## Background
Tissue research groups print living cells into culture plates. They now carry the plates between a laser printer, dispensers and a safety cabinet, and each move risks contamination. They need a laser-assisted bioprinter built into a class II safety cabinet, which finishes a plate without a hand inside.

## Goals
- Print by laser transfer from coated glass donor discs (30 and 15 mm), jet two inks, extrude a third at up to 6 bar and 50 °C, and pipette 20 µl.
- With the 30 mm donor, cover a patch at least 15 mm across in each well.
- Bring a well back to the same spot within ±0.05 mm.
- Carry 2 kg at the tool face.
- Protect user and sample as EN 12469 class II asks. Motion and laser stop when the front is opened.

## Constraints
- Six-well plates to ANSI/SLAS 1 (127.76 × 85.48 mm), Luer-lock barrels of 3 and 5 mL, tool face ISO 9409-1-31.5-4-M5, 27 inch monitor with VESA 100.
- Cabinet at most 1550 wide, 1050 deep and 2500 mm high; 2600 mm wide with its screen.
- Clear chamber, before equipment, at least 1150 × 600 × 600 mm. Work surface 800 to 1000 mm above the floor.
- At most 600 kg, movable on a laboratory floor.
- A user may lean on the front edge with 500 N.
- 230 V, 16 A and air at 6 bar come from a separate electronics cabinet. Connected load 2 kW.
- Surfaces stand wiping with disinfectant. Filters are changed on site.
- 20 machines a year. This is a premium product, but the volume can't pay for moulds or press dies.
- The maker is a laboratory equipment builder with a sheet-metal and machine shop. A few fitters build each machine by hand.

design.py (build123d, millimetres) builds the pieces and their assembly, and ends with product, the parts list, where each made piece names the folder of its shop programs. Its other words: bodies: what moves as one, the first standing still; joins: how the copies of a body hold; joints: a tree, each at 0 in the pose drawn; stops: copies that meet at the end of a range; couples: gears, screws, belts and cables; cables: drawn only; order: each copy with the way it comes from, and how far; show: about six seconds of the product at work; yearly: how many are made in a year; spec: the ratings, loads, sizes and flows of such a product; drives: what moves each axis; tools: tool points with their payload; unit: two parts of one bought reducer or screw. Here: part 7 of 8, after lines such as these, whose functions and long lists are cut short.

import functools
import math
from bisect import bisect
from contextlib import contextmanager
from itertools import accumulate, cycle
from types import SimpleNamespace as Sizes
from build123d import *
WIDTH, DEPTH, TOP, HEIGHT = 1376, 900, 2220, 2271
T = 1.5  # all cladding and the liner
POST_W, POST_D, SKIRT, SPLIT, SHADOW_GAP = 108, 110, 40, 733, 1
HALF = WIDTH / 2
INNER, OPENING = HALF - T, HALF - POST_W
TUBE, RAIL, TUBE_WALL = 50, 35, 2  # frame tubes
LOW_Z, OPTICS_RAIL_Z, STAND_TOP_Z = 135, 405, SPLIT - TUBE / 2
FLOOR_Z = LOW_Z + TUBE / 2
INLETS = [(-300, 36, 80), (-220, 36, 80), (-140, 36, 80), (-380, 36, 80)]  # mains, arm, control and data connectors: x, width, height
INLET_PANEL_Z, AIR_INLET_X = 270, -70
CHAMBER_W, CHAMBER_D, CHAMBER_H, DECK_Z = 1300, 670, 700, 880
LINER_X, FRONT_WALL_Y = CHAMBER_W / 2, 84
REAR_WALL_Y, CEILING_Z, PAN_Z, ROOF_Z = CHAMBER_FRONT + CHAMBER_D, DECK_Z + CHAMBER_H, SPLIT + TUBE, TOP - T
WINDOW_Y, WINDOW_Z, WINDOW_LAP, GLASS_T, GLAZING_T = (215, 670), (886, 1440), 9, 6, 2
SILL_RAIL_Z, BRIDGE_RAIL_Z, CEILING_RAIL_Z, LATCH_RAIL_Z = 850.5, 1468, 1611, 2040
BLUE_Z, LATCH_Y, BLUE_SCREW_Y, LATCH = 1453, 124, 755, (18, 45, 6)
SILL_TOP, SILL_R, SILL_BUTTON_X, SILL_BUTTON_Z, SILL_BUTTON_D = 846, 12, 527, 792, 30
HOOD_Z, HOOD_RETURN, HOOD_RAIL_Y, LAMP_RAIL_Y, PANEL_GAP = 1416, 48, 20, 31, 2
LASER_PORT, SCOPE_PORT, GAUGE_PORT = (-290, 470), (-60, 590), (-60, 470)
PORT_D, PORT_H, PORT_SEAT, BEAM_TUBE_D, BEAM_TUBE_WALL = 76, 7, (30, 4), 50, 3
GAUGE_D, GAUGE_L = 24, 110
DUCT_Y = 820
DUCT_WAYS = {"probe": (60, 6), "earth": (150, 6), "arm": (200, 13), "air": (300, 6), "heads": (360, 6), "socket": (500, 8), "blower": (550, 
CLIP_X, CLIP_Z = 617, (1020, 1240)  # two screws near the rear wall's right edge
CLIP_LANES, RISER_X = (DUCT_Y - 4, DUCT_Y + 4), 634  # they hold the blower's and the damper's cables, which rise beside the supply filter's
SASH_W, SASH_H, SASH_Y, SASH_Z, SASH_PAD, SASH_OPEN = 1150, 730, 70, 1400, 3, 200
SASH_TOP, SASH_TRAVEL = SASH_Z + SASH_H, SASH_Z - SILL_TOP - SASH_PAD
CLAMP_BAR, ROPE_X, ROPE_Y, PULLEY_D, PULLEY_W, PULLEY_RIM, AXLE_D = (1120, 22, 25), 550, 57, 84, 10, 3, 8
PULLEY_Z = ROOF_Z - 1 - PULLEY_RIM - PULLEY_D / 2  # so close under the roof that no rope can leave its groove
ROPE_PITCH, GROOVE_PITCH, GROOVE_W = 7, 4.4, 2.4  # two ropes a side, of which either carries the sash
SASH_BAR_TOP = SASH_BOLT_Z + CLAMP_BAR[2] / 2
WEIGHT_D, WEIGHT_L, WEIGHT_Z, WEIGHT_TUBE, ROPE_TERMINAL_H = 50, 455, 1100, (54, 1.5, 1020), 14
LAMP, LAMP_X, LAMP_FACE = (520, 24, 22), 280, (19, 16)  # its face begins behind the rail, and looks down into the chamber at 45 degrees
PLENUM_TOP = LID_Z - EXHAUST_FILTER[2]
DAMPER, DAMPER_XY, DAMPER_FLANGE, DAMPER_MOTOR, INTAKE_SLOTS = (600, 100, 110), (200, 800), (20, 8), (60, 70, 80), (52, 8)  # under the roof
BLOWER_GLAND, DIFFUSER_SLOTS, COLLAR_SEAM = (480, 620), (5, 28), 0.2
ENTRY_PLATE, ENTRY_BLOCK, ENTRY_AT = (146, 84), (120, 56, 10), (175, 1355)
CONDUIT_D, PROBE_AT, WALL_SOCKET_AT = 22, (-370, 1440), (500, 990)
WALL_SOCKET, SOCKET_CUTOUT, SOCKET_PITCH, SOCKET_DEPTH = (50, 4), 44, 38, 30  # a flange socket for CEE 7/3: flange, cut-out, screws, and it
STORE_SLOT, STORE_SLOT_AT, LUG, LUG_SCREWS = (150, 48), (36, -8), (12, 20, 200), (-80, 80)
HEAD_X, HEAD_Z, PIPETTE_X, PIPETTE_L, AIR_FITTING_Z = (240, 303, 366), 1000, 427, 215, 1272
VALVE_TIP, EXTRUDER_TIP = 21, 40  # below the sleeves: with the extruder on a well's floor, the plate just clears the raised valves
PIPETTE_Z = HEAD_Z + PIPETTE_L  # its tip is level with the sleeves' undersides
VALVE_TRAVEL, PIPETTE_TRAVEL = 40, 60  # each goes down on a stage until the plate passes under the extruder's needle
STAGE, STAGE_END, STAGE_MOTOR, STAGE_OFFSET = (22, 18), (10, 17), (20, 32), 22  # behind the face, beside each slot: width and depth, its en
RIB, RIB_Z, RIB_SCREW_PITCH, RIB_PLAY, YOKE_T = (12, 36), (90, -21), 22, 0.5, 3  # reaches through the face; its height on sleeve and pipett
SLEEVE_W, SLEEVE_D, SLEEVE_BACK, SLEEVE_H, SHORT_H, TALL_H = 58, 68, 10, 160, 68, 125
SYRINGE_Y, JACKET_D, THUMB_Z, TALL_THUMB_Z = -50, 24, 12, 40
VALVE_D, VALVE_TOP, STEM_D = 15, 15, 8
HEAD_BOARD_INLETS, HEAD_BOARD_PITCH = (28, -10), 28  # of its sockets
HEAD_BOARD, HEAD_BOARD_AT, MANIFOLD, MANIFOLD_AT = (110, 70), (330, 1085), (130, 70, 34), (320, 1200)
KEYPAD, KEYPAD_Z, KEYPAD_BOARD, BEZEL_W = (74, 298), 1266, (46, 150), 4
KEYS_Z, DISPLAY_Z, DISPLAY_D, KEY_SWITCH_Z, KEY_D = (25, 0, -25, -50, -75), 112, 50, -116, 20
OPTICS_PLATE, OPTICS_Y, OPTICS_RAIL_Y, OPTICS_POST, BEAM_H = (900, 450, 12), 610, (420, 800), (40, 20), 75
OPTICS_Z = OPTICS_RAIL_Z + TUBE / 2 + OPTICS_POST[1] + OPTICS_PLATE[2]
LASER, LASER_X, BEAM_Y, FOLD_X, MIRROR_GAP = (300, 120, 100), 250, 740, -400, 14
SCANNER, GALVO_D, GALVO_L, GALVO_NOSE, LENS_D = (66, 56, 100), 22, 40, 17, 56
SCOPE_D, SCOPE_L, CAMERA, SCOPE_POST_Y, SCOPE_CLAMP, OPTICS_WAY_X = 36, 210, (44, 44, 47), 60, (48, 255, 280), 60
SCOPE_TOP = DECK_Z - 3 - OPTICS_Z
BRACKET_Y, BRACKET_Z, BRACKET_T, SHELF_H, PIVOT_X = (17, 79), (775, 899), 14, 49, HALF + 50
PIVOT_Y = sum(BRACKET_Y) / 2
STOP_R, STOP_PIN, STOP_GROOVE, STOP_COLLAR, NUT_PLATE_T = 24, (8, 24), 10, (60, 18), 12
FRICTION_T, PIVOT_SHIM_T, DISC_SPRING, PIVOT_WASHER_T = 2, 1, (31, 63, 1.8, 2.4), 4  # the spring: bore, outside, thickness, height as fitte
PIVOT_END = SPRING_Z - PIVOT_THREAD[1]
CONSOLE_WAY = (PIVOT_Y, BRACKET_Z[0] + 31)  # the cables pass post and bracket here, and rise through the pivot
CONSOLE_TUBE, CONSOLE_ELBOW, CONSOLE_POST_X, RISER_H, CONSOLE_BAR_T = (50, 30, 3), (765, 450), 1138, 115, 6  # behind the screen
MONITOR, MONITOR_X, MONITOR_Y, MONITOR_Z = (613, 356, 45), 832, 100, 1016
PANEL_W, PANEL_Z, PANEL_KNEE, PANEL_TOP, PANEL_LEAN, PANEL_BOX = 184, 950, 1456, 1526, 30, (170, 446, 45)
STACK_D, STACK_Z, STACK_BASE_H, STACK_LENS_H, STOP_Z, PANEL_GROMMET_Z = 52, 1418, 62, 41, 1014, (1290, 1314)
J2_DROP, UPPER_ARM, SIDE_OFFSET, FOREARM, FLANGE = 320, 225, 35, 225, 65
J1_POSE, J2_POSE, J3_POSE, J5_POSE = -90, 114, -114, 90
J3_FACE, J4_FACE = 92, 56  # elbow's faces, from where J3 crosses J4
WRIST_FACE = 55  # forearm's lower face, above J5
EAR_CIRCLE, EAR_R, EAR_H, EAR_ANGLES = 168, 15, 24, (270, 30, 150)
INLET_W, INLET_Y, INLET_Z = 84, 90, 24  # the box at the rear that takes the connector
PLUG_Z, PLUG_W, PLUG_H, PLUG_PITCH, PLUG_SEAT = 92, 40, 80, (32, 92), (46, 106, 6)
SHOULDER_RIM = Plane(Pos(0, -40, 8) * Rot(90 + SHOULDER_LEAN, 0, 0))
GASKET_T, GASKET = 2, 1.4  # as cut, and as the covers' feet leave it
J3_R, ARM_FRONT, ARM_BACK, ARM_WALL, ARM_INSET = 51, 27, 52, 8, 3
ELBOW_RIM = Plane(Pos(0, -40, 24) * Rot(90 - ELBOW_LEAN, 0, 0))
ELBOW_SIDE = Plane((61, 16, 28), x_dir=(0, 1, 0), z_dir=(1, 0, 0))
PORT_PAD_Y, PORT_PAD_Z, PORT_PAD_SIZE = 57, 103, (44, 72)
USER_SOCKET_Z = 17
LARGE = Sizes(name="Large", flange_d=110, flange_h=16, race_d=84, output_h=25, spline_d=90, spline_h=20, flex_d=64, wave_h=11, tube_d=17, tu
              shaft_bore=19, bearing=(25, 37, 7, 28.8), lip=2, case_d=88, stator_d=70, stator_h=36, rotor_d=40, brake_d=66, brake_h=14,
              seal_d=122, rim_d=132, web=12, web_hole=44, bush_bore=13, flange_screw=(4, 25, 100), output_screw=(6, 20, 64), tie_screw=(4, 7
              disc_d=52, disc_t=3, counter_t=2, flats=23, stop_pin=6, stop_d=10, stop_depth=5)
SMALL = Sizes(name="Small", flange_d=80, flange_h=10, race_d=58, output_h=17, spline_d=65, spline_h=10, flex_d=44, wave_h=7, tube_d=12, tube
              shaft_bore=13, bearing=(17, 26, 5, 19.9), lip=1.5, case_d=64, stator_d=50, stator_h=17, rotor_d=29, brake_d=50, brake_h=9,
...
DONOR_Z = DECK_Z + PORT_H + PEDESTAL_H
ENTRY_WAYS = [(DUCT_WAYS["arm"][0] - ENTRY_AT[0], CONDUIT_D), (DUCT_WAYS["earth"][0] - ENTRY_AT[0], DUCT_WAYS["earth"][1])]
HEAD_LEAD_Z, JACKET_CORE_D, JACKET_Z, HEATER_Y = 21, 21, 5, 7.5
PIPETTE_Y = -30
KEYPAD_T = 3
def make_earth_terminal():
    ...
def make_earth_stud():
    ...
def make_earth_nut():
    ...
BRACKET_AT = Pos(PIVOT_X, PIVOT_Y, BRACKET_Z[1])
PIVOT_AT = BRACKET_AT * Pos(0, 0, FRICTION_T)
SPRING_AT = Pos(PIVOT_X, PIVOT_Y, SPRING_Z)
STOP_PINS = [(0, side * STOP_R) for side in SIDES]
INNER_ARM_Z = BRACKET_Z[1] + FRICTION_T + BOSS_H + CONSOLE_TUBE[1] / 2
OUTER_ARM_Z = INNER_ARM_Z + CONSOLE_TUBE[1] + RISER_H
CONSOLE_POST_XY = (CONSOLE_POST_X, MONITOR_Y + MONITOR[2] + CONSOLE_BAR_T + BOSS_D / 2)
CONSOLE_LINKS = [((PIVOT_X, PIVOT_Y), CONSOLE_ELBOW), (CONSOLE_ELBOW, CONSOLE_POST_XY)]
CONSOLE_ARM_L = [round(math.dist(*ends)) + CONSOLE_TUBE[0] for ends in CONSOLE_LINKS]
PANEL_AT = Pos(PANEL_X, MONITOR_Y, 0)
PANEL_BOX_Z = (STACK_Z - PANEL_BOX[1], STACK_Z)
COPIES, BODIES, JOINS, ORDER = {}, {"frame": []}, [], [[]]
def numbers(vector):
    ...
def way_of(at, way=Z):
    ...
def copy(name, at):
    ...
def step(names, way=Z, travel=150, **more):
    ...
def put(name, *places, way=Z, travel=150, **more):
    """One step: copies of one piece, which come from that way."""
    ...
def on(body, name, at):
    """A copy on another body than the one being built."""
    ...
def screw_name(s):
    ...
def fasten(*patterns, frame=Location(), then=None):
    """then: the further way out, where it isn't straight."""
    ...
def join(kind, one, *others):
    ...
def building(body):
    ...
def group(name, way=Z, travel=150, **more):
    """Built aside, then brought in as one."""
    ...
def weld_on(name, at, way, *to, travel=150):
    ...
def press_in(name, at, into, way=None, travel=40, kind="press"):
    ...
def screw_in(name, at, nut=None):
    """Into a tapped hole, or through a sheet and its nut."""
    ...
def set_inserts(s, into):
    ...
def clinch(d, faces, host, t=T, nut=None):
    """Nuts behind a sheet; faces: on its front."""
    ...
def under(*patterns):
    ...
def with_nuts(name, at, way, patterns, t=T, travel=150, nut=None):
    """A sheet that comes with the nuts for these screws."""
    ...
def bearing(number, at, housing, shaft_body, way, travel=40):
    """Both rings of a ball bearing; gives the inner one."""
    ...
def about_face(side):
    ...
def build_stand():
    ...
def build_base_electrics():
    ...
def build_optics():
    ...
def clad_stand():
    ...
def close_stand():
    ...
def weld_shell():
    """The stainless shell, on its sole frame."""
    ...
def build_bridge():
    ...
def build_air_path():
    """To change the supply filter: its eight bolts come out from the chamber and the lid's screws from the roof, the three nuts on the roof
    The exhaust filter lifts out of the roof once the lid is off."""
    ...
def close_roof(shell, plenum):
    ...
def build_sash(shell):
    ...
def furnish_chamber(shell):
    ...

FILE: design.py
def cartridge(drive, at, output, fixed, moving, rotor):
    """A joint's drive, built on the bench and screwed into the link that carries it."""
    kin = SMALL if drive is SHORT else drive  # whose shield, brake and encoder ring it has
    size, number, tail = drive.name, "6805" if drive is LARGE else "6803", at * Pos(0, 0, drive.shield - kin.shield)
    inward = way_of(at)
    with building(fixed):
        with group(f"{rotor} cartridge", -inward, 150):
            outer, spline, inner, flex, wave = step([copy(f"{size} output bearing outer ring", at), copy(f"{size} circular spline", at), on(moving, f"{size} output bearing inner ring", output),
                                                     on(moving, f"{size} flexspline", at), on(rotor, f"{size} wave generator", at)])
            with building(moving):  # the output ring lies on the press's bed, and the tube goes down until it meets it
                press_in(f"{size} cable tube", at, inner, inward, 150)
            with group(f"{rotor} motor", inward):
                housing = put(f"{size} motor housing", at)
                front = bearing(number, at * Pos(0, 0, drive.front_bearing), housing, rotor, inward, 80)
                coil = press_in(f"{size} stator", at, housing, travel=60, kind="glue")
                with building(rotor), group(f"{rotor} shaft", inward):
                    shaft = put(f"{size} rotor shaft", at)
                    magnets = press_in(f"{size} rotor", at, shaft, travel=100, kind="glue")
                with group(f"{rotor} shield", inward):
                    shield = put(f"{kin.name} end shield", tail)
                    rear = bearing(number, at * Pos(0, 0, drive.shield), shield, rotor, -inward)
            fasten(drive.tie_screws, frame=at)
            step([copy(f"{kin.name} brake", tail), on(rotor, f"{kin.name} brake disc", tail)], inward)
            fasten(drive.brake_screws, frame=at)
            with building(rotor):
                press_in(f"{kin.name} encoder ring", tail, shaft, kind="glue")
            join("press", shaft, front, rear), join("glue", shaft, wave)  # retaining compound
            put("Spacer", *[at * Pos(*p, drive.encoder) for p in bolt_circle(ENCODER_CIRCLE, 3, 90)], way=inward)
            put("Encoder board", at * Pos(0, 0, drive.encoder + SPACER_H + BOARD_T) * Rot(0, 180, 0), way=inward)
            fasten(drive.board_screws, frame=at)
        fasten(drive.flange_screws, frame=at)
    plug = at * Pos(*polar(drive.stator_d / 2 + PLUG_OUT, LEAD_ANGLE), drive.encoder + PLUG_PAST)
    return Sizes(size=drive, body=fixed, stator=coil, rotor=magnets, wave=wave, flex=flex, outer=outer, at=at, inward=inward, plug=plug)


def close_link(name, frame, rim, pattern):
    at = frame * rim.location
    put(f"{name} gasket", at, way=way_of(at))
    put(f"{name} cover", at * Pos(0, 0, GASKET), way=way_of(at))
    fasten(pattern, frame=frame)


def pin_gear(at, shaft):
    gear = press_in("Mitre gear", at, shaft, -way_of(at))
    join("press", press_in("Gear pin", at * GEAR_PIN_AT, shaft, travel=20), gear)


def build_wrist():
    up, nose = way_of(FOREARM_AT), way_of(HEAD_AT, -Z)
    cheeks = [FOREARM_AT * at for at in CHEEK_AT]
    fork = put("Wrist fork", FOREARM_AT)
    put("Loop gland", FOREARM_AT * Pos(*WRIST_GLAND, FORK_BRIDGE_Z), way=-up, travel=100)
    put("Gland nut", FOREARM_AT * Pos(*WRIST_GLAND, FORK_TOP), way=up, travel=20)
    cheek_ring = bearing("6801", cheeks[0] * Pos(0, 0, CHEEK_IN), fork, "wrist", X, 20)
    with building("wrist"), group("wrist head", -up):
        head = put("Wrist head", HEAD_AT)
        for at, s in zip(CHEEK_AT, SIDES):
            put("Cheek seal", HEAD_AT * at * Pos(0, 0, (HEAD_FLAT - HEAD_GROOVE[2] + CHEEK_IN) / 2), way=X * s, travel=10)
        with building("flange"), group("flange", nose):
            flange = put("Tool flange", TOOL_AT)
            press_in("Flange dowel", TOOL_AT * TOOL_DOWEL, flange)
            with building("wrist"):
                press_in("Flange seal", HEAD_AT * Pos(0, 0, NOSE_END), head, -nose, 80)
            for k in (0, 1):
                at = HEAD_AT * Pos(0, 0, NOSE_SEAT + k * (B6802[2] + FLANGE_SPACER_H))
                outer, inner = step([on("wrist", "Bearing 6802 outer", at), copy("Bearing 6802 inner", at)], -nose)
                join("press", outer, head), join("press", inner, flange)
                if not k:
                    step([copy("Flange spacer", at * Pos(0, 0, B6802[2])), on("wrist", "Outer flange spacer", at * Pos(0, 0, B6802[2]))], -nose)
            put("Gear sleeve", HEAD_AT, way=-nose)
            pin_gear(HEAD_AT * Rot(180, 0, 0), flange)
        put("Short set screw", HEAD_AT * NOSE_SCREW_AT, way=way_of(HEAD_AT * NOSE_SCREW_AT), travel=10)
    with building("wrist"):
        with group("trunnion", -X, 60):
            trunnion = join("glue", put("Wrist trunnion", HEAD_AT * CHEEK_AT[0]), cheek_ring, head)  # retaining compound; the cross pin carries the torque
            press_in("Crown dowel", HEAD_AT * CHEEK_AT[0] * CROWN_DOWEL_AT, trunnion)
        press_in("Cross pin", HEAD_AT * Pos(CROSS_PIN_X, -15, 0) * ALONG_Y, head, -up, 60)
    with building("idler"), group("idler", X, 60):
        idler = put("Idler shaft", HEAD_AT * CHEEK_AT[1])
        press_in("Crown dowel", HEAD_AT * CHEEK_AT[1] * CROWN_DOWEL_AT, idler)
        for body, housing, z in (("forearm", fork, CHEEK_IN), ("wrist", head, MITRE_OUT)):
            with building(body):
                join("press", idler, bearing("6801", cheeks[1] * Pos(0, 0, z), housing, "idler", -X))
        pin_gear(HEAD_AT * CHEEK_AT[1], idler)
    for side, (body, shaft, gear, motor) in enumerate((("wrist", trunnion, "Pitch", "J5 rotor"), ("idler", idler, "Roll", "J6 rotor"))):
        out = X * SIDES[side]
        with building(body):
            put(f"{gear} crown gear", HEAD_AT * CHEEK_AT[side], way=out, travel=40)
            fasten(S_CROWN, frame=HEAD_AT * CHEEK_AT[side])
        with group(f"wrist cap {side + 1}", out):
            at = cheeks[side] * Pos(0, 0, CHEEK_OUT)
            cap = put("Wrist cap", at)
            put("Cap seal", at * Pos(0, 0, sum(CAP_GROOVE[1:]) / 2), way=-out, travel=10)
            join("glue", shaft, bearing("6800", at * Pos(0, 0, -CAP_SPIGOT), cap, body, -out))  # retaining compound
        fasten(S_CAP[side], frame=FOREARM_AT)
        motor_at = FOREARM_AT * SERVO_AT[side]
        at = motor_at * Pos(0, 0, -FORK_TOP)
        with building(motor), group(f"{gear} pinion", up, 60):
            stem = put(f"{gear} pinion", at)
            put("Pinion shim", at * Pos(0, 0, PINION_SEAT), way=up, travel=40)
            for z in (PINION_SEAT, PINION_TOP - B6800[2]):
                with building("forearm"):
                    join("press", stem, bearing("71800", at * Pos(0, 0, z), fork, motor, up))
                if z == PINION_SEAT:
                    step([copy("Pinion spacer", at * Pos(0, 0, z + B6800[2])), on("forearm", "Outer pinion spacer", at * Pos(0, 0, z + B6800[2]))], up, 40)
            put("Pinion nut", at * Pos(0, 0, PINION_TOP), way=up, travel=10)
        put("Pinion clamp ring", at * Pos(0, 0, PINION_TOP), way=up, travel=10)
        step([copy("Wrist motor", motor_at), on(motor, "Wrist motor rotor", motor_at)], up)
        fasten(S_SERVO[side], frame=FOREARM_AT)
    for p in FORK_DOWELS:
        press_in("Dowel", FOREARM_AT * Pos(*p, WRIST_FACE + 1 - DOWEL_L / 2), fork)
    put("Wrist gasket", FOREARM_AT * Pos(0, 0, FORK_TOP), way=up)


def build_gripper():
    ahead = way_of(TOOL_AT)
    with building("flange"):
        housing = put("Gripper housing", TOOL_AT, way=ahead)
        fasten(S_TOOL, frame=TOOL_AT)
        screw_in("Tool socket", TOOL_AT * GRIPPER_SOCKET_AT)
        press_in("Loop plug", TOOL_AT * GRIPPER_SOCKET_AT, f"Tool socket-{len(COPIES['Tool socket'])}")  # its sleeve latches it
        step([copy("Gripper drive", TOOL_AT), on("grip pinion", "Gripper pinion", TOOL_AT * Pos(0, 0, JAW_Z)), *[on(f"{name} finger", "Gripper jaw", TOOL_AT * at) for name, at in zip(("left", "right"), JAW_AT)]], ahead)
        fasten(S_HAND, frame=TOOL_AT)
        for name, s, jaw, carrier in zip(("left", "right"), SIDES, JAW_AT, CARRIER_AT):
            with building(f"{name} finger"):
                with group(f"{name} finger", ahead):
                    bar = put("Finger carrier", TOOL_AT * carrier)
                    press_in("Finger", TOOL_AT * Pos(s * FINGER_X, FINGER_Y, FINGER_Z), bar)
                fasten(S_JAW, frame=TOOL_AT * jaw)
        put("Gripper lid", TOOL_AT * Pos(0, 0, GRIPPER[2]), way=ahead)
        fasten(S_LID, frame=TOOL_AT)
        with building("plate"), group("plate", ahead):
            at = TOOL_AT * HOLDER_AT
            holder = put("Plate holder", at)
            put("Well plate", at * Pos(0, PLATE_Y, HOLDER_LEDGE))
            put("Plate plunger", *[at * place for place in PLUNGER_AT], way=-ahead, travel=25)
        with building("plate"):
            for p in CATCHES:
                press_in("Catch pin", at * Pos(*p), holder)


def build_arm():
    """From the base outward; gives each joint's drive."""
    seats = {"J1": BASE_AT * SEATS["J1"][0], "J2": SHOULDER_AT * SEATS["J2"][0], "J3": ELBOW_AT * SEATS["J3"][0], "J4": ELBOW_AT * SEATS["J4"][0]}
    sockets = {"J1": SHOULDER_AT * SEATS["J1"][1], "J2": UPPER_ARM_AT * SEATS["J2"][1], "J3": UPPER_ARM_AT * SEATS["J3"][1], "J4": FOREARM_AT * SEATS["J4"][1]}
    drives = {}

    def mount(joint, drive, fixed, moving):
        drives[joint] = cartridge(drive, seats[joint], sockets[joint], fixed, moving, f"{joint} rotor")

    def fit_socket(joint, drive, link):
        press_in("Dowel", sockets[joint] * drive.dowel, link)
        press_in(f"{drive.name} cable bush", sockets[joint], link)
        press_in(f"{drive.name} lip seal", sockets[joint], link)

    def buffer(joint):
        drive = drives[joint]
        with building(drive.body):
            press_in(f"{drive.size.name} joint stop", drive.at * drive.size.stop, drive.outer, -drive.inward)

    base = put("Arm base", BASE_AT)
    mount("J1", LARGE, "frame", "shoulder")
    join("glue", put("Backup cell", BACKUP_CELL_AT, path=[[-BACKUP_CELL[0], 0, 0], [0, 0, 150]]), base)
    with building("shoulder"):
        with group("shoulder", -Z):
            link = put("Shoulder", SHOULDER_AT)
            fit_socket("J1", LARGE, link)
        fasten(LARGE.output_screws, frame=sockets["J1"])
        for at in ACCESS_PLUGS:
            press_in("Access plug", SHOULDER_AT * at, link)
    mount("J2", LARGE, "shoulder", "upper arm")
    buffer("J2")
    with building("upper arm"):
        with group("upper arm", Y):
            link = put("Upper arm", UPPER_ARM_AT)
            fit_socket("J2", LARGE, link)
            fit_socket("J3", SMALL, link)
        fasten(LARGE.output_screws, frame=sockets["J2"])
    with group("elbow", -Y, 300):
        with building("elbow"):
            put("Elbow", ELBOW_AT)
        mount("J4", SHORT, "elbow", "forearm")
        mount("J3", SMALL, "elbow", "upper arm")
        buffer("J3")
        with building("elbow"):
            close_link("Elbow side", ELBOW_AT, ELBOW_SIDE, S_ELBOW_SIDE)
    with building("upper arm"):
        fasten(SMALL.output_screws, frame=sockets["J3"])
    with building("forearm"):
        with group("forearm", -Z):
            link = put("Forearm", FOREARM_AT)
            fit_socket("J4", SMALL, link)
            for at in USER_PORTS_AT:
                screw_in("User port", FOREARM_AT * at)
            screw_in("Tool socket", FOREARM_AT * USER_SOCKET_AT)
            fasten(S_USER, frame=FOREARM_AT)
        fasten(SMALL.output_screws, frame=sockets["J4"])
        step([copy(name, FOREARM_AT * at) for name, at in zip(("Motor plug", "Bus plug"), WRIST_PLUGS)], -Z)
        with group("wrist", -Z):
            build_wrist()
        fasten(S_FORK, frame=FOREARM_AT)
    for drive in drives.values():
        step([on(drive.body, "Motor plug", drive.plug)], {"frame": Z, "shoulder": way_of(SHOULDER_RIM.location), "elbow": -Y}[drive.body])
    for body, name, frame, rim, pattern in (("shoulder", "Shoulder", SHOULDER_AT, SHOULDER_RIM, S_SHOULDER), ("upper arm", "Upper arm", UPPER_ARM_AT, ARM_RIM, S_UPPER_ARM),
                                            ("elbow", "Elbow", ELBOW_AT, ELBOW_RIM, S_ELBOW)):
        with building(body):
            close_link(name, frame, rim, pattern)
    plug_at = BASE_AT * Pos(0, INLET_Y, PLUG_Z)
    socket = put("Arm socket", plug_at, way=Y)
    fasten(S_PLUG, frame=BASE_AT)
    press_in("Arm plug", plug_at, socket, Y)  # its lever latches it
    build_gripper()
    return drives


def build_keypad(shell):
    with group("keypad", -Y):
        pad = put("Keypad", KEYPAD_AT)
        set_inserts(S_KEYPAD, pad)
        press_in("Display", KEYPAD_AT * Pos(0, DISPLAY_Z, 0), pad, Y, kind="glue")
        press_in("Key switch", KEYPAD_AT * Pos(0, KEY_SWITCH_Z, KEYPAD_T), pad, kind="snap")
        with group("keypad board", Y):
            board = put("Keypad board", KEYPAD_AT * Pos(0, 0, -KEYPAD_BOSS - BOARD_T))
            join("solder", board, *put("Key", *[KEYPAD_AT * Pos(0, z, -KEYPAD_BOSS) for z in KEYS_Z], way=-Y))
        fasten(S_KEYPAD)
    join("glue", pad, shell.posts[1])  # acrylic foam tape
    press_in("Keypad bezel", KEYPAD_AT, shell.posts[1], kind="glue")


def clad_cabinet(shell):
    for side, s in enumerate(SIDES):
        bed = press_in("Glazing gasket", Pos(s * (LINER_X + T + GLAZING_T / 2) - GLAZING_T / 2, 0, 0) * SIDE_VIEW, shell.liners[side], X * s, 60, "glue")
        press_in("Side window", Pos(s * (LINER_X + T + GLAZING_T + GLASS_T / 2) - GLASS_T / 2, 0, 0) * SIDE_VIEW, bed, X * s, 60, "glue")
        put("Window panel", STAND_PANEL_AT[side], way=X * s)
        fasten(S_SKIN[side])
        put("Blue panel", STAND_PANEL_AT[side], way=X * s)
        put("Latch", *[Pos(s * HALF, LATCH_Y, z) * about_face(s) * SIDE_VIEW for z in (BRIDGE_RAIL_Z, LATCH_RAIL_Z)], way=X * s)
        fasten(S_BLUE[side], S_LATCH[side])
        put("Lamp", Pos(s * LAMP_X, LAMP_RAIL_Y, LAMP_RAIL_Z + RAIL / 2), way=-Y)
        fasten(S_LAMP[side])
    put("Hood", way=-Y)
    fasten(S_HOOD_TOP, S_HOOD_LOW)
    with group("sill", -Y, 200):
        sill = put("Sill")
        for s in SIDES:
            screw_in("Sill button", facing((s * SILL_BUTTON_X, 0, SILL_BUTTON_Z), -Y), "Button nut")
        press_in("Sash pad", Pos(0, SASH_Y + GLASS_T / 2, SILL_TOP), sill, kind="glue")
    fasten(S_SILL)

def build_console(shell):
    with group("console bracket", X):
        bracket = put("Console bracket", BRACKET_AT)
        press_in("Upper pivot bush", BRACKET_AT, bracket)
        press_in("Pivot bush", BRACKET_AT * Pos(0, 0, -SHELF_H) * Rot(180, 0, 0), bracket)
    fasten(S_BRACKET)
    press_in("Console bush", facing((HALF + BRACKET_T, *CONSOLE_WAY), X), bracket)
    with building("console"):
        put("Friction disc", BRACKET_AT, travel=20)
        with group("console arm", Z, 80):
            last, arms = put("Console pivot", PIVOT_AT), []
            for name, (a, b), z, length in zip(("Inner console arm", "Outer console arm"), CONSOLE_LINKS, (INNER_ARM_Z, OUTER_ARM_Z), CONSOLE_ARM_L):
                at = Pos((a[0] + b[0]) / 2, (a[1] + b[1]) / 2, z) * Rot(0, 0, math.degrees(math.atan2(b[1] - a[1], b[0] - a[0])))
                arms.append((weld_on(name, at, Z, last), at, length))
                last = weld_on("Console riser", Pos(*b, z + CONSOLE_TUBE[1] / 2), Z, arms[-1][0])
            weld_on("Console bar", MONITOR_AT * Pos(0, 0, -CONSOLE_BAR_T), Z, last)
            for arm, at, length in arms:
                for s in SIDES:
                    press_in("Tube cap", at * about_face(s) * Pos(length / 2, 0, 0) * SIDE_VIEW, arm)
            press_in("Riser cap", Pos(*CONSOLE_POST_XY, OUTER_ARM_Z + CONSOLE_TUBE[1] / 2 + RISER_H), last)
            for p in STOP_PINS:
                press_in("Stop pin", BRACKET_AT * Pos(*p, 1 - STOP_GROOVE), "Console pivot-1", -Z, kind="glue")  # retaining compound
        for name, z in (("Pivot shim", DISC_SPRING[3]), ("Disc spring", 0), ("Pivot washer", 0), ("Pivot nut", -PIVOT_WASHER_T)):
            put(name, SPRING_AT * Pos(0, 0, z), way=-Z, travel=30)
        press_in("Pivot liner", Pos(PIVOT_X, PIVOT_Y, PIVOT_END), "Console pivot-1", -Z, 110)
        step([copy("Monitor", MONITOR_AT), copy("Screen", MONITOR_AT)], -Y)
        fasten(S_MONITOR)
        with group("control panel", -Y):
            panel = put("Control panel", PANEL_AT)
            clinch(3, under(S_STOP), panel)
            for z, s in ((PANEL_BOX_Z[0], -1), (STACK_Z - T, 1)):
                weld_on("Control box lid", PANEL_AT * Pos(0, 0, z), Y, panel)
                weld_on("Control box lug", PANEL_BOX_FRAME * Pos(s * (PANEL_BOX[0] / 2 - T - LUG[0] / 2), 0, 0), Y, panel)
            step([copy("Stack light base", STACK_AT), *[copy(f"{colour} lens", STACK_AT * Pos(0, 0, STACK_BASE_H + k * STACK_LENS_H)) for k, colour in enumerate(("Blue", "Green", "Amber", "Red"))]])
            fasten(S_STACK)
            step([copy("Stop collar", STOP_AT), copy("Stop button", STOP_AT)], -Y)
            fasten(S_STOP)
            box = with_nuts("Control box", PANEL_AT, Y, [S_PANEL])
            for z in PANEL_GROMMET_Z:
                press_in("Grommet", PANEL_AT * facing((0, PANEL_BOX[2], z), Y), box)
            fasten(*S_PANEL_BOX)
        fasten(S_PANEL)


build_stand()
build_base_electrics()
build_optics()
clad_stand()
with group("shell", Z, 200):
    SHELL = weld_shell()
fasten(*S_TIE, then=[[0, 0, -TUBE]])
build_bridge()
PLENUM = build_air_path()
furnish_chamber(SHELL)
with group("arm", path=[[0, 0, -50], [0, -800, 0]]):
    DRIVES = build_arm()
for ear, angle in zip(S_BASE.at, EAR_ANGLES):
    put(screw_name(S_BASE), BASE_AT * ear, path=[[0, 0, -90], [*numbers(polar(30, angle)), 0], [0, -700, 0]])
build_sash(SHELL)
build_keypad(SHELL)
close_roof(SHELL, PLENUM)
clad_cabinet(SHELL)
close_stand()
build_console(SHELL)


def copies(name, piece):
    return [at * piece for at in COPIES[name]]


# ================================================================ Cables and tubes
CABLES = []
MOTOR_CABLE_D, THIN_CABLE_D = 3.2, 2.5  # J3 and J4: three phases and earth; the wrist's 48 V, the bus and the tool socket's line
COIL_R, COIL_TURNS, COIL_Z = (14, 36), 2.5, FORK_TOP + SERVO_L + 3  # the service coil in the forearm
BLACK_CORD, GREY_CORD, MOTOR_CORD, EARTH_CORD, AIR_TUBE = "black rubber", "grey plastic", "orange plastic", "green plastic", "clear"


def cable(d, finish, *way, bend=3.2):
    """Straight between its corners, and bent round each at so many diameters. A body's name holds for the corners after it."""
    body, run = "frame", []
    for item in way:
        if isinstance(item, str):
            body = item
        else:
            run.append((body, Vector(item)))
    legs = [b - a for (_, a), (_, b) in zip(run, run[1:])]
    room = [leg.length * (0.95 if k in (0, len(legs) - 1) else 0.48) for k, leg in enumerate(legs)]
    through = [(*run[0], legs[0])]
    for k, (body, corner) in enumerate(run[1:-1]):
        a, b = legs[k].normalized(), legs[k + 1].normalized()
        reach = min(bend * d * math.tan(math.radians(a.get_angle(b)) / 2), room[k], room[k + 1])
        through += [(body, corner - a * reach, a), (body, corner + b * reach, b)] if reach > 0.5 else [(body, corner, a)]
    through.append((*run[-1], legs[-1]))
    CABLES.append({"d": d, "finish": finish, "through": [[body, numbers(p), numbers(way.normalized())] for body, p, way in through]})


def wires(count, finish, *way):
    """Single 0.5 mm2 wires, laid side by side."""
    bundle = Plane((0, 0, 0), z_dir=(1, 1, 1))
    for p in bolt_circle(1.8, count):
        cable(1.2, finish, *[item if isinstance(item, str) else Vector(item) + bundle.from_local_coords(p) for item in way], bend=6)


def spots(frame, *points):
    return [(frame * Pos(*p)).position for p in points]


def beside(points, u, v):
    """A line that keeps its place in a bundle, u and v off the middle one."""
    points = [Vector(p) for p in points]
    ways = [(b - a).normalized() for a, b in zip(points, points[1:])]
    off = Plane((0, 0, 0), z_dir=ways[0]).from_local_coords((u, v))
    line = [points[0] + off]
    for corner, a, b in zip(points[1:], ways, ways[1:]):
        slide = off.dot(b) / (1 + a.dot(b))
        line.append(corner + off - a * slide)
        off -= (a + b) * slide
    return [*line, points[-1] + off]


def wire_arm():
    """Five cables run through the hollow shafts, each in its own lane. Each is a lay of loose torsion-rated cores in a PTFE braid, gripped only at its ends; its plugs are fitted after threading."""
    lanes = bolt_circle(LANE_CIRCLE, 5)

    def down_base(u, v):
        return ["frame", *spots(BASE_AT, (3 * u, INLET_Y, PLUG_Z + 26 + 1.5 * v), (1.5 * u, 1.5 * v, PLUG_Z + 26 + 1.5 * v))]

    def through_shoulder(u, v):
        return ["shoulder", *spots(SHOULDER_AT, (u, v - 9, v))]

    def along_upper_arm(u, v):
        return ["upper arm", *[p + Vector(u, 0, v) for p in spots(UPPER_ARM_AT, (0, 0, ARM_BACK + 4 + v), (UPPER_ARM, 0, ARM_BACK + 4 + v))], "elbow", *spots(ELBOW_AT, (u, 29 + v / 2, v))]

    def to_elbow(u, v):
        return down_base(u, v) + ["shoulder", *spots(SHOULDER_AT, (1.5 * u, 1.5 * v, 105), (u, v - 9, 50))] + through_shoulder(u, v) + along_upper_arm(u, v)

    def coil(u, v, layer):
        """Below J4's tube: a flat spiral that winds and unwinds with the joint, and draws out with the wrist."""
        steps, z = round(8 * COIL_TURNS), COIL_Z + THIN_CABLE_D * layer
        turns = [(*polar(COIL_R[0] + (COIL_R[1] - COIL_R[0]) * k / steps, 90 + 45 * (k - steps)), z) for k in range(steps + 1)]
        return [*spots(FOREARM_AT, (u, v, z), *turns[:steps // 2]), "forearm", *spots(FOREARM_AT, *turns[steps // 2:])]

    def to_forearm(u, v, layer):
        return to_elbow(u, v) + spots(ELBOW_AT, (u, 22 + v, 28 - v), (u, v, 28 - v)) + coil(u, v, layer)

    def into_plug(at):
        return spots(at, (0, 0, MOTOR_PLUG[1] / 2 + 14), (0, 0, MOTOR_PLUG[1] / 2))

    def plugged(joint, d, *way):
        """The harness ends in a plug, on the stator's own lead."""
        drive, size = DRIVES[joint], DRIVES[joint].size
        lead = [(*polar(size.stator_d / 2 + out, LEAD_ANGLE), z) for out, z in ((PLUG_OUT, size.brake - 1), (-2, size.stator + size.stator_h))]
        cable(d, MOTOR_CORD, *way, *into_plug(drive.plug))
        cable(4, MOTOR_CORD, drive.body, *spots(drive.plug, (0, 0, -MOTOR_PLUG[1] / 2)), *spots(drive.at, *lead))

    def board(joint, angle):
        drive, at = DRIVES[joint].size, DRIVES[joint].at
        return spots(at, (*polar(38, angle), drive.encoder + 21), (*polar(38, angle), drive.encoder + 3.5), (*polar(ENCODER_D / 2 - 1, angle), drive.encoder + 3.5))

    def on_servo(side, z):
        return spots(FOREARM_AT, (side * (PINION_X - SERVO_D / 2), PINION_Y, FORK_TOP + z))

    def from_plug(at, z):
        return spots(FOREARM_AT, (*tuple(at.position)[:2], at.position.Z - MOTOR_PLUG[1] / 2), (*tuple(at.position)[:2], FORK_TOP + z), (0, PINION_Y, FORK_TOP + z)) + on_servo(-1, z)

    plugged("J1", 4, *spots(BASE_AT, (-12, INLET_Y, PLUG_Z + 14), (-14, 66, PLUG_Z + 14), (-14, 60, PLUG_Z + 42)))
    plugged("J2", 4, *down_base(0, 0), "shoulder", *spots(SHOULDER_AT, (0, 0, 105), (-14, -29, 62)))
    plugged("J3", MOTOR_CABLE_D, *to_elbow(*lanes[3]), *spots(ELBOW_AT, (-10, 8, 8), (-10, -6, 10)))
    plugged("J4", MOTOR_CABLE_D, *to_elbow(*lanes[0]), *spots(ELBOW_AT, (10, 16, 14), (10, 0, 32)))
    power, data = (FOREARM_AT * at for at in WRIST_PLUGS)
    cable(THIN_CABLE_D, MOTOR_CORD, *to_forearm(*lanes[2], 0), *into_plug(power))
    cable(THIN_CABLE_D, MOTOR_CORD, "forearm", *from_plug(WRIST_PLUGS[0], 30))
    cable(THIN_CABLE_D, MOTOR_CORD, "forearm", *on_servo(-1, 36), *on_servo(1, 36))
    cable(THIN_CABLE_D, GREY_CORD, *to_forearm(*lanes[1], 2), *spots(FOREARM_AT, (0, COIL_R[1], PORT_PAD_Z + USER_SOCKET_Z), (0, PORT_PAD_Y - 6, PORT_PAD_Z + USER_SOCKET_Z)))
    side = GRIPPER[0] / 2
    # The braided loop to the gripper. J6 turns the plate over with the plug going over the top, so that the loop unwinds and stays above the deck
    outlet, plug = FORK_BRIDGE_Z - LOOP_GLAND[2], side + LOOP_PLUG[1]
    cable(LOOP_D, BLACK_CORD, "forearm", *spots(FOREARM_AT, (0, WRIST_GLAND[1] - LOOP_GLAND[1], outlet), (0, -46, outlet)), "wrist", *spots(TOOL_AT, (26, 44, 24)),
          "flange", *spots(TOOL_AT, (plug + 34, 28, SOCKET_Z + 32), (plug + 34, SOCKET_Y, SOCKET_Z), (plug, SOCKET_Y, SOCKET_Z)))
    cable(4, GREY_CORD, "flange", *spots(TOOL_AT, (side - 6, SOCKET_Y, SOCKET_Z), (HAND[0] / 2, SOCKET_Y, SOCKET_Z)))
    # The bus goes from board to board, on to the wrist's motors and to the gripper; each board feeds its brake
    bus_in, bus_out, brake = BOARD_PLUGS
    u, v = lanes[4]
    cable(THIN_CABLE_D, GREY_CORD, *spots(BASE_AT, (8, INLET_Y, LARGE.encoder + 21), (8, 48, LARGE.encoder + 21)), *board("J1", bus_in))
    wires(2, BLACK_CORD, *spots(BACKUP_CELL_AT, *[(-BACKUP_CELL[0] / 2, 0, BACKUP_CELL[2] / 2 + z) for z in (0, 14)]), *board("J1", bus_in))
    cable(THIN_CABLE_D, GREY_CORD, *board("J1", bus_out)[::-1], *spots(BASE_AT, (1.5 * u, 1.5 * v, LARGE.encoder + 21)), "shoulder", *spots(SHOULDER_AT, (1.5 * u, 1.5 * v, 60)), *board("J2", bus_in))
    cable(THIN_CABLE_D, GREY_CORD, "shoulder", *board("J2", bus_out)[::-1], *through_shoulder(u, v), *along_upper_arm(u, v), *spots(ELBOW_AT, (12, 19, 6)), *board("J3", bus_in))
    cable(THIN_CABLE_D, GREY_CORD, "elbow", *board("J3", bus_out)[::-1], *board("J4", bus_in))
    cable(THIN_CABLE_D, GREY_CORD, "elbow", *board("J4", bus_out)[::-1], *spots(ELBOW_AT, (u, v, SHORT.encoder + 21 - J4_FACE)), *coil(u, v, 1), *into_plug(data))
    cable(THIN_CABLE_D, GREY_CORD, "forearm", *from_plug(WRIST_PLUGS[1], 22))
    cable(THIN_CABLE_D, GREY_CORD, "forearm", *on_servo(-1, 16), *on_servo(1, 16))
    cable(THIN_CABLE_D, GREY_CORD, "forearm", *on_servo(1, 26), *spots(FOREARM_AT, (4, 4, FORK_TOP + 26), (*WRIST_GLAND, FORK_TOP + 26), (*WRIST_GLAND, outlet)))
    for joint, drive in DRIVES.items():
        size, out = drive.size, drive.size.brake_d / 2 + 6
        wires(2, BLACK_CORD, drive.body, *spots(drive.at, *[(*polar(r, brake), z) for r, z in ((ENCODER_D / 2 - 1, size.encoder + 3.5), (out, size.encoder + 3.5), (out, size.brake + 4), (size.brake_d / 2, size.brake + 4))]))

def wire_cabinet():
    rail_y, rail_z = DIN_RAIL_AT.position.Y, DIN_RAIL_AT.position.Z
    mains, arm, control, data = ((x, DEPTH - 24, INLET_PANEL_Z) for x, w, h in INLETS)
    breaker_x, filter_x, plus_x, minus_x, relay_x, block_x, socket_x = (DIN_RAIL_AT.position.X + x for x in DIN_X)
    low, under_plate, over_optics, duct_y = FLOOR_Z + 150, OPTICS_RAIL_Z - 45, SPLIT - 110, 852
    terminals = iter([(x, y) for y in (rail_y + 18, rail_y, rail_y - 18) for x in row(12, block_x, 12)])

    def terminal(z=low):
        x, y = next(terminals)
        return [(x, y, rail_z + 46), (x, y, z)]

    def on_unit(x, y, height):
        return [(x, rail_y + y, low + 20), (x, rail_y + y, rail_z + height)]

    def up_duct(way, z):
        """Behind the optics, through its gland in the pan and up the rear duct."""
        x = DUCT_WAYS[way][0]
        return [(x, duct_y, low + 20), (x, duct_y, over_optics - 60), (x, DUCT_Y, over_optics + 20), (x, DUCT_Y, z)]

    def up_post(s, y, z):
        x = s * (OPENING + 20)
        return [(s * 480, 560 + y, low + 20), (x, 560 + y, low + 20), (x, y, low + 20), (x, y, z)]

    def through_plate(u, v, z):
        return [(OPTICS_WAY_X + u, OPTICS_Y + v, under_plate - 30), (OPTICS_WAY_X + u, OPTICS_Y + v, z)]

    # Mains, supplies and earth
    cable(8, BLACK_CORD, mains, (mains[0], 820, INLET_PANEL_Z), (breaker_x, rail_y + 80, INLET_PANEL_Z), (breaker_x, rail_y + 30, INLET_PANEL_Z), (breaker_x, rail_y + 30, rail_z + 74))
    cable(6, BLACK_CORD, *on_unit(breaker_x, -30, 74)[::-1], *on_unit(filter_x, -30, 74))
    cable(6, BLACK_CORD, *terminal(low + 20), *on_unit(filter_x, 30, 74))
    for x, height in ((plus_x, 133), (minus_x, 118)):
        cable(6, BLACK_CORD, *terminal(low + 20), *on_unit(x, 45, height))
        cable(7, GREY_CORD, *terminal(low + 20), *on_unit(x, -45, height))
    cable(5, GREY_CORD, *terminal(low + 20), *on_unit(relay_x, 30, 118))
    cable(10, GREY_CORD, *terminal(INLET_PANEL_Z), (control[0], 820, INLET_PANEL_Z), control)
    for where, at in EARTH_AT.items():
        way = [(20, duct_y, low), (20, duct_y, over_optics)] if where == "pan" else []
        cable(3, EARTH_CORD, *terminal(), *way, *spots(at, (40, 0, 100), (40, 0, 2), (14, 0, 2)))
    # The arm's trunk, its conduit and its earth lead
    (big, _), (small, _) = ENTRY_WAYS
    entry_x, entry_z, behind = *ENTRY_AT, REAR_WALL_Y + 6
    gland, stud = spots(BASE_AT * Pos(0, INLET_Y, PLUG_Z), (40, 42, -22), (PLUG_W / 2 + 3, 20, -34))
    cable(13, MOTOR_CORD, arm, (arm[0], duct_y - 30, INLET_PANEL_Z), (entry_x + big, duct_y - 30, INLET_PANEL_Z), *up_duct("arm", entry_z), (entry_x + big, behind, entry_z))
    cable(CONDUIT_D, BLACK_CORD, (entry_x + big, behind, entry_z), (entry_x + big, gland.Y, gland.Z), gland, bend=6)
    cable(6, BLACK_CORD, *terminal(), *up_duct("earth", entry_z), (entry_x + small, REAR_WALL_Y - 50, entry_z),
          (entry_x - 60, gland.Y + 10, entry_z - 70), stud + Vector(30, 0, -12), stud, bend=9)
    # Blower, damper, probe and socket
    def up_corner(way, y, z):
        return [*up_duct(way, PAN_Z + 60), (CLIP_X, y, CLIP_Z[0] - 60), (CLIP_X, y, CLIP_Z[1] + 200), (RISER_X, y, CLIP_Z[1] + 300), (RISER_X, y, z)]

    foot, blade_z = BLOWER_AT.position, BLADE_AT.position.Z
    cable(6, BLACK_CORD, *terminal(), *up_corner("blower", CLIP_LANES[0], PLENUM_TOP + 60), (*BLOWER_GLAND, PLENUM_TOP + 60), (*BLOWER_GLAND, foot.Z - 40), foot - Z * 40, foot)
    cable(6, GREY_CORD, *terminal(), *up_corner("damper", CLIP_LANES[1], blade_z), (DAMPER_XY[0] + DAMPER[0] / 2 + DAMPER_MOTOR[0], CLIP_LANES[1], blade_z))
    cable(6, GREY_CORD, *terminal(), *up_duct("probe", PAN_Z + 250), (PROBE_AT[0], 800, PROBE_AT[1] - 80), (PROBE_AT[0], 800, PROBE_AT[1]), (PROBE_AT[0], REAR_WALL_Y + 12, PROBE_AT[1]))
    cable(6, BLACK_CORD, (breaker_x + 10, rail_y + 30, rail_z + 74), (breaker_x + 10, rail_y + 30, low + 50), (socket_x, rail_y + 30, low + 50), (socket_x, rail_y + 30, rail_z + 74))
    cable(3, EARTH_CORD, *terminal(low + 20), *on_unit(socket_x, -18, 74))  # joins the socket's cable here
    cable(8, BLACK_CORD, *on_unit(socket_x, -30, 74)[::-1], *up_duct("socket", WALL_SOCKET_AT[1]), (WALL_SOCKET_AT[0], REAR_WALL_Y + SOCKET_DEPTH, WALL_SOCKET_AT[1]))
    # The heads: air and leads
    (air_x, air_z), (lead_x, lead_z) = REAR_WALL_GLANDS
    inside, board_y = REAR_WALL_Y - 28, REAR_WALL_Y - SPACER_H - BOARD_T - 4
    board_x, board_top, board_low = HEAD_BOARD_AT[0], HEAD_BOARD_AT[1] + HEAD_BOARD[1] / 2 - 2, HEAD_BOARD_AT[1] - HEAD_BOARD[1] / 2 + 2
    block_low, block_top = about(MANIFOLD[1], MANIFOLD_AT[1])
    cable(6, "blue plastic", (AIR_INLET_X, DEPTH - 16, INLET_PANEL_Z), (AIR_INLET_X, duct_y, INLET_PANEL_Z), (AIR_INLET_X + 60, duct_y, low + 20), *up_duct("air", air_z), (air_x, inside, air_z), (air_x, inside, block_low))
    cable(6, GREY_CORD, *terminal(), *up_duct("heads", lead_z), (lead_x, inside, lead_z), (board_x + HEAD_BOARD_INLETS[0], board_y, board_top))
    cable(4, GREY_CORD, *[(board_x + HEAD_BOARD_INLETS[1], board_y, board_top + z) for z in (0, 20)], (MANIFOLD_AT[0], inside + 10, block_low - 14), (MANIFOLD_AT[0], inside + 10, block_low))  # RS-485 only
    feed_x = board_x + HEAD_BOARD_INLETS[0]  # two of the six cores pass the board by: they bring the safety relay's 24 V to the valve block
    wires(2, BLACK_CORD, (feed_x, board_y, board_top), (feed_x - 20, inside + 10, board_top + 12), (feed_x - 28, inside + 10, block_low - 14), (feed_x - 28, inside + 10, block_low))
    # The bus, two cores for 24 V and two for RS-485, goes on from the valve block to each stage in turn, and to the pipette. The leads of the moving heads hang in loops behind the yokes
    left, right, last = (head.stage * Pos(0, STAGE_MOTOR[0] / 2, RIB[1] / 2 + STAGE_END[0] + STAGE_MOTOR[1]) for head in LIFTS.values())
    loop_y, rib = HEAD_FACE_Y + RIB_REACH + 16, PIPETTE_LIFT.rib.position
    cable(4, GREY_CORD, (row(3, MANIFOLD_AT[0], 34)[0] - 15, loop_y + 4, block_low + 20), *spots(left, (-10, 28, 35), (-6, 0, 25), (-6, 0, 0)))
    cable(4, GREY_CORD, *spots(left, (6, 0, 0), (6, 0, 24)), *spots(right, (-6, 0, 24), (-6, 0, 0)))
    cable(4, GREY_CORD, *spots(right, (6, 0, 0), (6, 0, 94)), *spots(last, (-STAGE_MOTOR[0] / 2, 0, -10)))
    cable(4, GREY_CORD, *spots(last, (0, STAGE_MOTOR[0] / 2, -10), (0, 39, -10), (0, 39, -150)), (rib.X, loop_y, last.position.Z - 150), "pipette", (rib.X, loop_y, rib.Z), rib + Y * (PIPETTE_Y + 11))
    for k, (body, x, port, plug) in enumerate(zip(HEAD_BODIES, HEAD_X, row(3, MANIFOLD_AT[0], 34), row(3, board_x, HEAD_BOARD_PITCH))):
        top, z, axis_y = HEAD_Z + SYRINGE_TOPS[k] + 24, HEAD_Z + HEAD_LEAD_Z, HEAD_FACE_Y + SYRINGE_Y
        cable(4, AIR_TUBE, (port, inside + 14, block_top), (port, inside + 14, AIR_FITTING_Z), (x, inside + 4, AIR_FITTING_Z), (x, HEAD_FACE_Y + 12, AIR_FITTING_Z))
        cable(4, AIR_TUBE, (x, HEAD_FACE_Y - 14, AIR_FITTING_Z), (x, axis_y - (44 if body in LIFTS else 10), AIR_FITTING_Z), body, (x, axis_y, top + 30), (x, axis_y, top), bend=11)
        if body in LIFTS:  # a valve's coil
            rib_z, back, coil = HEAD_Z + RIB_Z[0], HEAD_FACE_Y - SLEEVE_BACK / 2, axis_y + VALVE_D / 2 - 1
            wires(2, BLACK_CORD, (plug, board_y, board_low), (plug, board_y, z), (x, loop_y, z), body, (x, loop_y, rib_z), (x, back, rib_z), (x, back, z), (x, coil, z), (x, coil, HEAD_Z + VALVE_TOP))
        else:  # the heater's pair and its thermistor's
            wires(4, BLACK_CORD, (plug, board_y, board_low), (plug, board_y, z), (x, inside, z), (x, axis_y + HEATER_Y + 2, z))
    # Optics
    driver, beam, camera_z = SERVO_BOARD_AT.position, OPTICS_Z + BEAM_H, OPTICS_Z + SCOPE_TOP - SCOPE_L + 14
    cable(7, BLACK_CORD, *terminal(), *through_plate(10, 6, OPTICS_Z + 40), (LASER_X - 110, OPTICS_Y + 20, OPTICS_Z + 40), (LASER_X - 110, BEAM_Y - LASER[1] / 2, OPTICS_Z + 40))
    cable(4, GREY_CORD, *on_unit(relay_x, -30, 118)[::-1], *through_plate(0, 12, beam), (SHUTTER_AT.position.X, OPTICS_Y + 50, beam), (SHUTTER_AT.position.X, BEAM_Y - 28, beam))
    cable(4, GREY_CORD, *terminal(), *through_plate(0, 0, beam + 30), (ATTENUATOR_AT.position.X, OPTICS_Y + 60, beam), (ATTENUATOR_AT.position.X, BEAM_Y - 24, beam))
    cable(6, GREY_CORD, *terminal(), *through_plate(10, -6, OPTICS_Z + 70), driver + Vector(-26, 24, 70), driver + Vector(-26, 24, 30))
    cable(4, GREY_CORD, driver + Vector(-26, 0, 30), driver + Vector(-26, 0, 60), *through_plate(0, -12, OPTICS_Z + 60)[::-1], (LASER_PORT[0], SCAN_Y, under_plate - 30), *spots(GALVO_AT[0], (0, 0, -GALVO_NOSE - GALVO_L)))
    cable(4, GREY_CORD, driver + Vector(26, -20, 30), driver + Vector(26, -20, BEAM_H), *spots(GALVO_AT[1], (0, 0, -130), (0, 0, -GALVO_NOSE - GALVO_L)))
    cable(5, BLACK_CORD, *terminal(), *through_plate(-10, -6, camera_z), (0, SCOPE_PORT[1], camera_z), (SCOPE_PORT[0] + CAMERA[0] / 2, SCOPE_PORT[1], camera_z))
    cable(4, GREY_CORD, *terminal(), *through_plate(-10, 6, over_optics + 50), (OPTICS_WAY_X - 10, GAUGE_PORT[1], over_optics + 50), (*GAUGE_PORT, over_optics + 50), (*GAUGE_PORT, DECK_Z + PORT_H - GAUGE_L))
    # Up the front posts: lamps, buttons, sash switches, keypad and console
    (lamp_y, lamp_z), (button_y, button_z) = POST_WAYS
    bar_z = LAMP_RAIL_Z + RAIL / 2 + 10
    for s in SIDES:
        cable(4, GREY_CORD, *terminal(), *up_post(s, lamp_y - 2.3, lamp_z), (s * (OPENING - 20), lamp_y - 2.3, lamp_z), (s * (OPENING - 30), lamp_y, bar_z), (s * (LAMP_X + LAMP[0] / 2 - 18), lamp_y, bar_z))
        cable(4, GREY_CORD, *terminal(), *up_post(s, button_y, button_z), (s * SILL_BUTTON_X, button_y, button_z), (s * SILL_BUTTON_X, 28, button_z))
    for z, dz, finish, start in zip(SWITCH_Z, SIDES, ("yellow plastic", GREY_CORD), (on_unit(relay_x, -10, 118)[::-1], terminal())):
        x, past_lower = OPENING - 3.5, [(OPENING - 3.5, 16, lamp_z + 40), (OPENING - 3.5, 16, z - 70)] * (dz > 0)
        cable(4, finish, *start, *up_post(1, lamp_y + 1.2, lamp_z + 2 * dz), (OPENING - 18, lamp_y + 1.2, lamp_z + 2 * dz), *past_lower, (x, 34, z - 32), (x, 34, z - 15))
    pad_x, pad_y = KEYPAD_AT.position.X, KEYPAD_BOSS + BOARD_T
    pad_low, pad_top = about(KEYPAD_BOARD[1], KEYPAD_Z + KEYS_Z[2])
    cable(4, GREY_CORD, *terminal(), *up_post(1, 16, pad_low - 60), (pad_x - 12, 16, pad_low - 20), (pad_x - 12, 16, pad_low + 16), (pad_x - 12, pad_y, pad_low + 16))
    cable(4, BLACK_CORD, (pad_x, pad_y, pad_top - 10), (pad_x, 16, pad_top - 10), (pad_x, 16, KEYPAD_Z + DISPLAY_Z), (pad_x, 3, KEYPAD_Z + DISPLAY_Z))
    wires(2, BLACK_CORD, (pad_x + 12, pad_y, pad_low + 16), (pad_x + 12, 27, pad_low + 16), (pad_x, 27, KEYPAD_Z + KEY_SWITCH_Z), (pad_x, 20, KEYPAD_Z + KEY_SWITCH_Z))
    # Five cables lie side by side to the console, along the pivot's axis so that the swing takes no length. The video cable goes in first, with its plug
    (way_y, way_z), (post_x, post_y), (stop_z, stack_z) = CONSOLE_WAY, CONSOLE_POST_XY, PANEL_GROMMET_Z
    stop, post_foot = STOP_AT.position + Vector(0, 22, 11), up_post(1, 62, way_z)
    middle = [*post_foot[1:], (INNER - 40, way_y, way_z), (PIVOT_X, way_y, way_z), (PIVOT_X, way_y, INNER_ARM_Z),
              (*CONSOLE_ELBOW, INNER_ARM_Z), (*CONSOLE_ELBOW, OUTER_ARM_Z), (post_x, post_y, OUTER_ARM_Z), (post_x, post_y, stop_z)]
    lanes = sorted((beside(middle, *p) for p in bolt_circle(12.4, 4)), key=lambda line: line[-1].X)

    def to_console(line, z):
        """Gives the way up to z over the console's post."""
        return [line[0] - X * 120, *line[:5], "console", *line[5:-1], (line[-1].X, line[-1].Y, z)]

    def to_monitor(line, z):
        return [*to_console(line, z), (line[-1].X, MONITOR_Y + 16, z)]

    def from_data(dz):
        return [Vector(data) + Z * dz, (data[0], 580, INLET_PANEL_Z + dz), (data[0] + 100, 580, low + 30 + dz)]

    cable(6.5, BLACK_CORD, *from_data(10), *to_monitor(beside(middle, 0, 0), stop_z + 10))  # video
    cable(4.5, GREY_CORD, *from_data(-10), *to_monitor(lanes[0], stop_z))  # touch
    cable(5, BLACK_CORD, *terminal(), *to_monitor(lanes[1], stop_z - 10))  # 24 V
    cable(4, "yellow plastic", *on_unit(relay_x, 42, 118)[::-1], *to_console(lanes[2], stop_z), (PANEL_X, post_y + 20, stop_z), (PANEL_X, stop.Y, stop_z), stop + Z * 40, stop)
    cable(4.5, GREY_CORD, *terminal(), *to_console(lanes[3], stack_z), (PANEL_X, post_y + 20, stack_z), *[(PANEL_X, MONITOR_Y + STACK_D / 2, z) for z in (stack_z, STACK_Z)])
    # The safety relay's 24 V for the regulators, the stages and the pipette joins the heads' cable at the terminal block
    cable(4, "yellow plastic", *terminal(low + 20), *on_unit(relay_x, 10, 118))


def hang_sash():
    for name, s in zip(("left", "right"), SIDES):
        for groove, end in zip(about(GROOVE_PITCH, ROPE_Y), about(ROPE_PITCH, ROPE_Y)):
            over = [("frame", (s * (ROPE_X + PULLEY_D / 2 - x), groove, PULLEY_Z + z), (s * z, 0, x)) for x, z in (polar(PULLEY_D / 2, angle) for angle in range(0, 181, 45))]
            through = [("sash", (s * ROPE_X, end, SASH_BAR_TOP + ROPE_TERMINAL_H), Z), *over, (f"{name} weight", (s * WEIGHT_X, end, WEIGHT_Z + WEIGHT_L + ROPE_TERMINAL_H), -Z)]
            CABLES.append({"d": 2, "finish": "stainless steel", "through": [[body, numbers(p), numbers(Vector(way).normalized())] for body, p, way in through]})


wire_arm()
wire_cabinet()
hang_sash()


# ================================================================ A print job
WELL_REACH = FLANGE + HOLDER_Z + PLATE_Y + WELL_PITCH / 2  # from the wrist's centre to the middle well of the far row
FLOOR_RISE = FINGER_Y - HOLDER[2] / 2 + HOLDER_LEDGE + WELL_FLOOR  # from the tool's axis to a well's floor
PRINT_GAP, LAYER, SCAN = 1, 0.3, 1  # donor to floor; needle to floor; a mirror's degree moves the spot 8.9
LASER_LEVEL, NOZZLE_LEVEL = DONOR_Z + PRINT_GAP + FLOOR_RISE, HEAD_Z - EXTRUDER_TIP - LAYER - FLOOR_RISE  # of the tool's axis
OVER_DONOR, UNDER_NEEDLE, TRAVEL_LEVEL = LASER_LEVEL + 25, NOZZLE_LEVEL - 24, DECK_Z + 110
JET_GAP, DIP_GAP = 3, 1  # from the floor to a lowered valve's orifice, and to the lowered pipette's tip
VALVE_LEVEL, PIPETTE_LEVEL = HEAD_Z - VALVE_TIP - VALVE_TRAVEL - JET_GAP - FLOOR_RISE, PIPETTE_Z - PIPETTE_L - PIPETTE_TRAVEL - DIP_GAP - FLOOR_RISE


def holding(x, y, z, heading, upside_down=False):
    """The six angles that hold the plate level, with that well at x, y."""
    ahead = Vector(*polar(1, heading))
    wrist = Vector(x, y, z) - ahead * WELL_REACH - SHOULDER_AT.position
    out = math.sqrt(wrist.X ** 2 + wrist.Y ** 2 - SIDE_OFFSET ** 2)
    j1 = (math.degrees(math.atan2(wrist.Y, wrist.X) - math.atan2(SIDE_OFFSET, -out)) + 90) % 360 - 90
    fold = math.degrees(math.acos(math.hypot(out, wrist.Z) / (UPPER_ARM + FOREARM)))
    j2, j3 = math.degrees(math.atan2(out, -wrist.Z)) + fold, -2 * fold
    forearm = Rot(0, 0, j1) * Rot(0, j2 + j3, 0)
    seen = way_of(forearm.inverse(), ahead)
    j4, j5 = math.degrees(math.atan2(seen.X, -seen.Y)), math.degrees(math.acos(-seen.Z))
    up = way_of((forearm * Rot(0, 0, j4) * Rot(180 - j5, 0, 0)).inverse(), Z)
    j6 = math.degrees(math.atan2(-up.X, up.Y)) + 180 * upside_down
    return {f"J{k}": round(angle, 2) for k, angle in enumerate((j1, j2 - J2_POSE, j3 - J3_POSE, j4, j5 - J5_POSE, j6), 1)}


NEEDLE, TURN_OVER = (HEAD_X[1], HEAD_FACE_Y + SYRINGE_Y), (-370, 420, TRAVEL_LEVEL, 135)
HOME = dict.fromkeys(RATIOS, 0)
JOB = [({"sash": SASH_OPEN - SASH_TRAVEL}, 0.7), ({"sash": -SASH_TRAVEL, "damper": 90}, 1),
       (holding(*TURN_OVER), 1.2), (holding(*TURN_OVER, upside_down=True), 0.6),
       (holding(*LASER_PORT, OVER_DONOR, 115, upside_down=True), 0.4),
       (holding(*LASER_PORT, LASER_LEVEL, 115, upside_down=True), 0.4),
       ({"scan x": SCAN, "scan y": 0}, 0.15), ({"scan x": 0, "scan y": SCAN}, 0.15), ({"scan x": -SCAN, "scan y": 0}, 0.15), ({"scan x": 0, "scan y": 0}, 0.15),
       (holding(*LASER_PORT, OVER_DONOR, 115, upside_down=True), 0.3),
       (holding(*TURN_OVER, upside_down=True), 0.4), (holding(*TURN_OVER), 0.6),
       (holding(250, 260, TRAVEL_LEVEL, 0), 1.2),
       (holding(HEAD_X[1], 540, UNDER_NEEDLE, 80), 0.8),
       (holding(*NEEDLE, UNDER_NEEDLE, 90), 0.5),
       (holding(*NEEDLE, NOZZLE_LEVEL, 90), 0.3),
       (holding(NEEDLE[0] - 10, NEEDLE[1], NOZZLE_LEVEL, 90), 0.6),
       (holding(*NEEDLE, UNDER_NEEDLE, 90), 0.3),
       (holding(HEAD_X[2], NEEDLE[1], VALVE_LEVEL, 80), 0.3), ({"right valve": -VALVE_TRAVEL}, 0.5), ({"right valve": 0}, 0.5),
       (holding(PIPETTE_X, HEAD_FACE_Y + PIPETTE_Y, PIPETTE_LEVEL, 60), 0.3), ({"pipette": -PIPETTE_TRAVEL}, 0.75), ({"pipette": 0}, 0.75),
       (holding(HEAD_X[1], 540, UNDER_NEEDLE, 80), 0.4),
       (HOME, 1.4),
       ({"sash": 0, "damper": 0}, 1)]
SHOW = [{"move": {**move, "blower": 400 * k}, "seconds": seconds} for k, (move, seconds) in enumerate(JOB, 1)]


if __name__ == "__main__":
    assembly = Compound(children=[
        *copies("Side rail", make_side_rail()),  # Side rail
        *copies("Leg", make_leg()),  # Leg
        *copies("Head rail", make_head_rail()),  # Head rail
        *copies("Medium rivet nut", make_medium_rivet_nut()),  # Medium rivet nut
        *copies("Foot plate", make_foot_plate()),  # Foot plate
        *copies("Cross rail", make_cross_rail()),  # Cross rail
        *copies("Foot rail", make_foot_rail()),  # Foot rail
        *copies("Base floor", make_base_floor()),  # Base floor
        *copies("Small clinch nut", make_small_clinch_nut()),  # Small clinch nut
        *copies("Earth stud", make_earth_stud()),  # Earth stud
        *copies("Earth terminal", make_earth_terminal()),  # Earth terminal
        *copies("Earth nut", make_earth_nut()),  # Earth nut
        *copies("Optics rail", make_optics_rail()),  # Optics rail
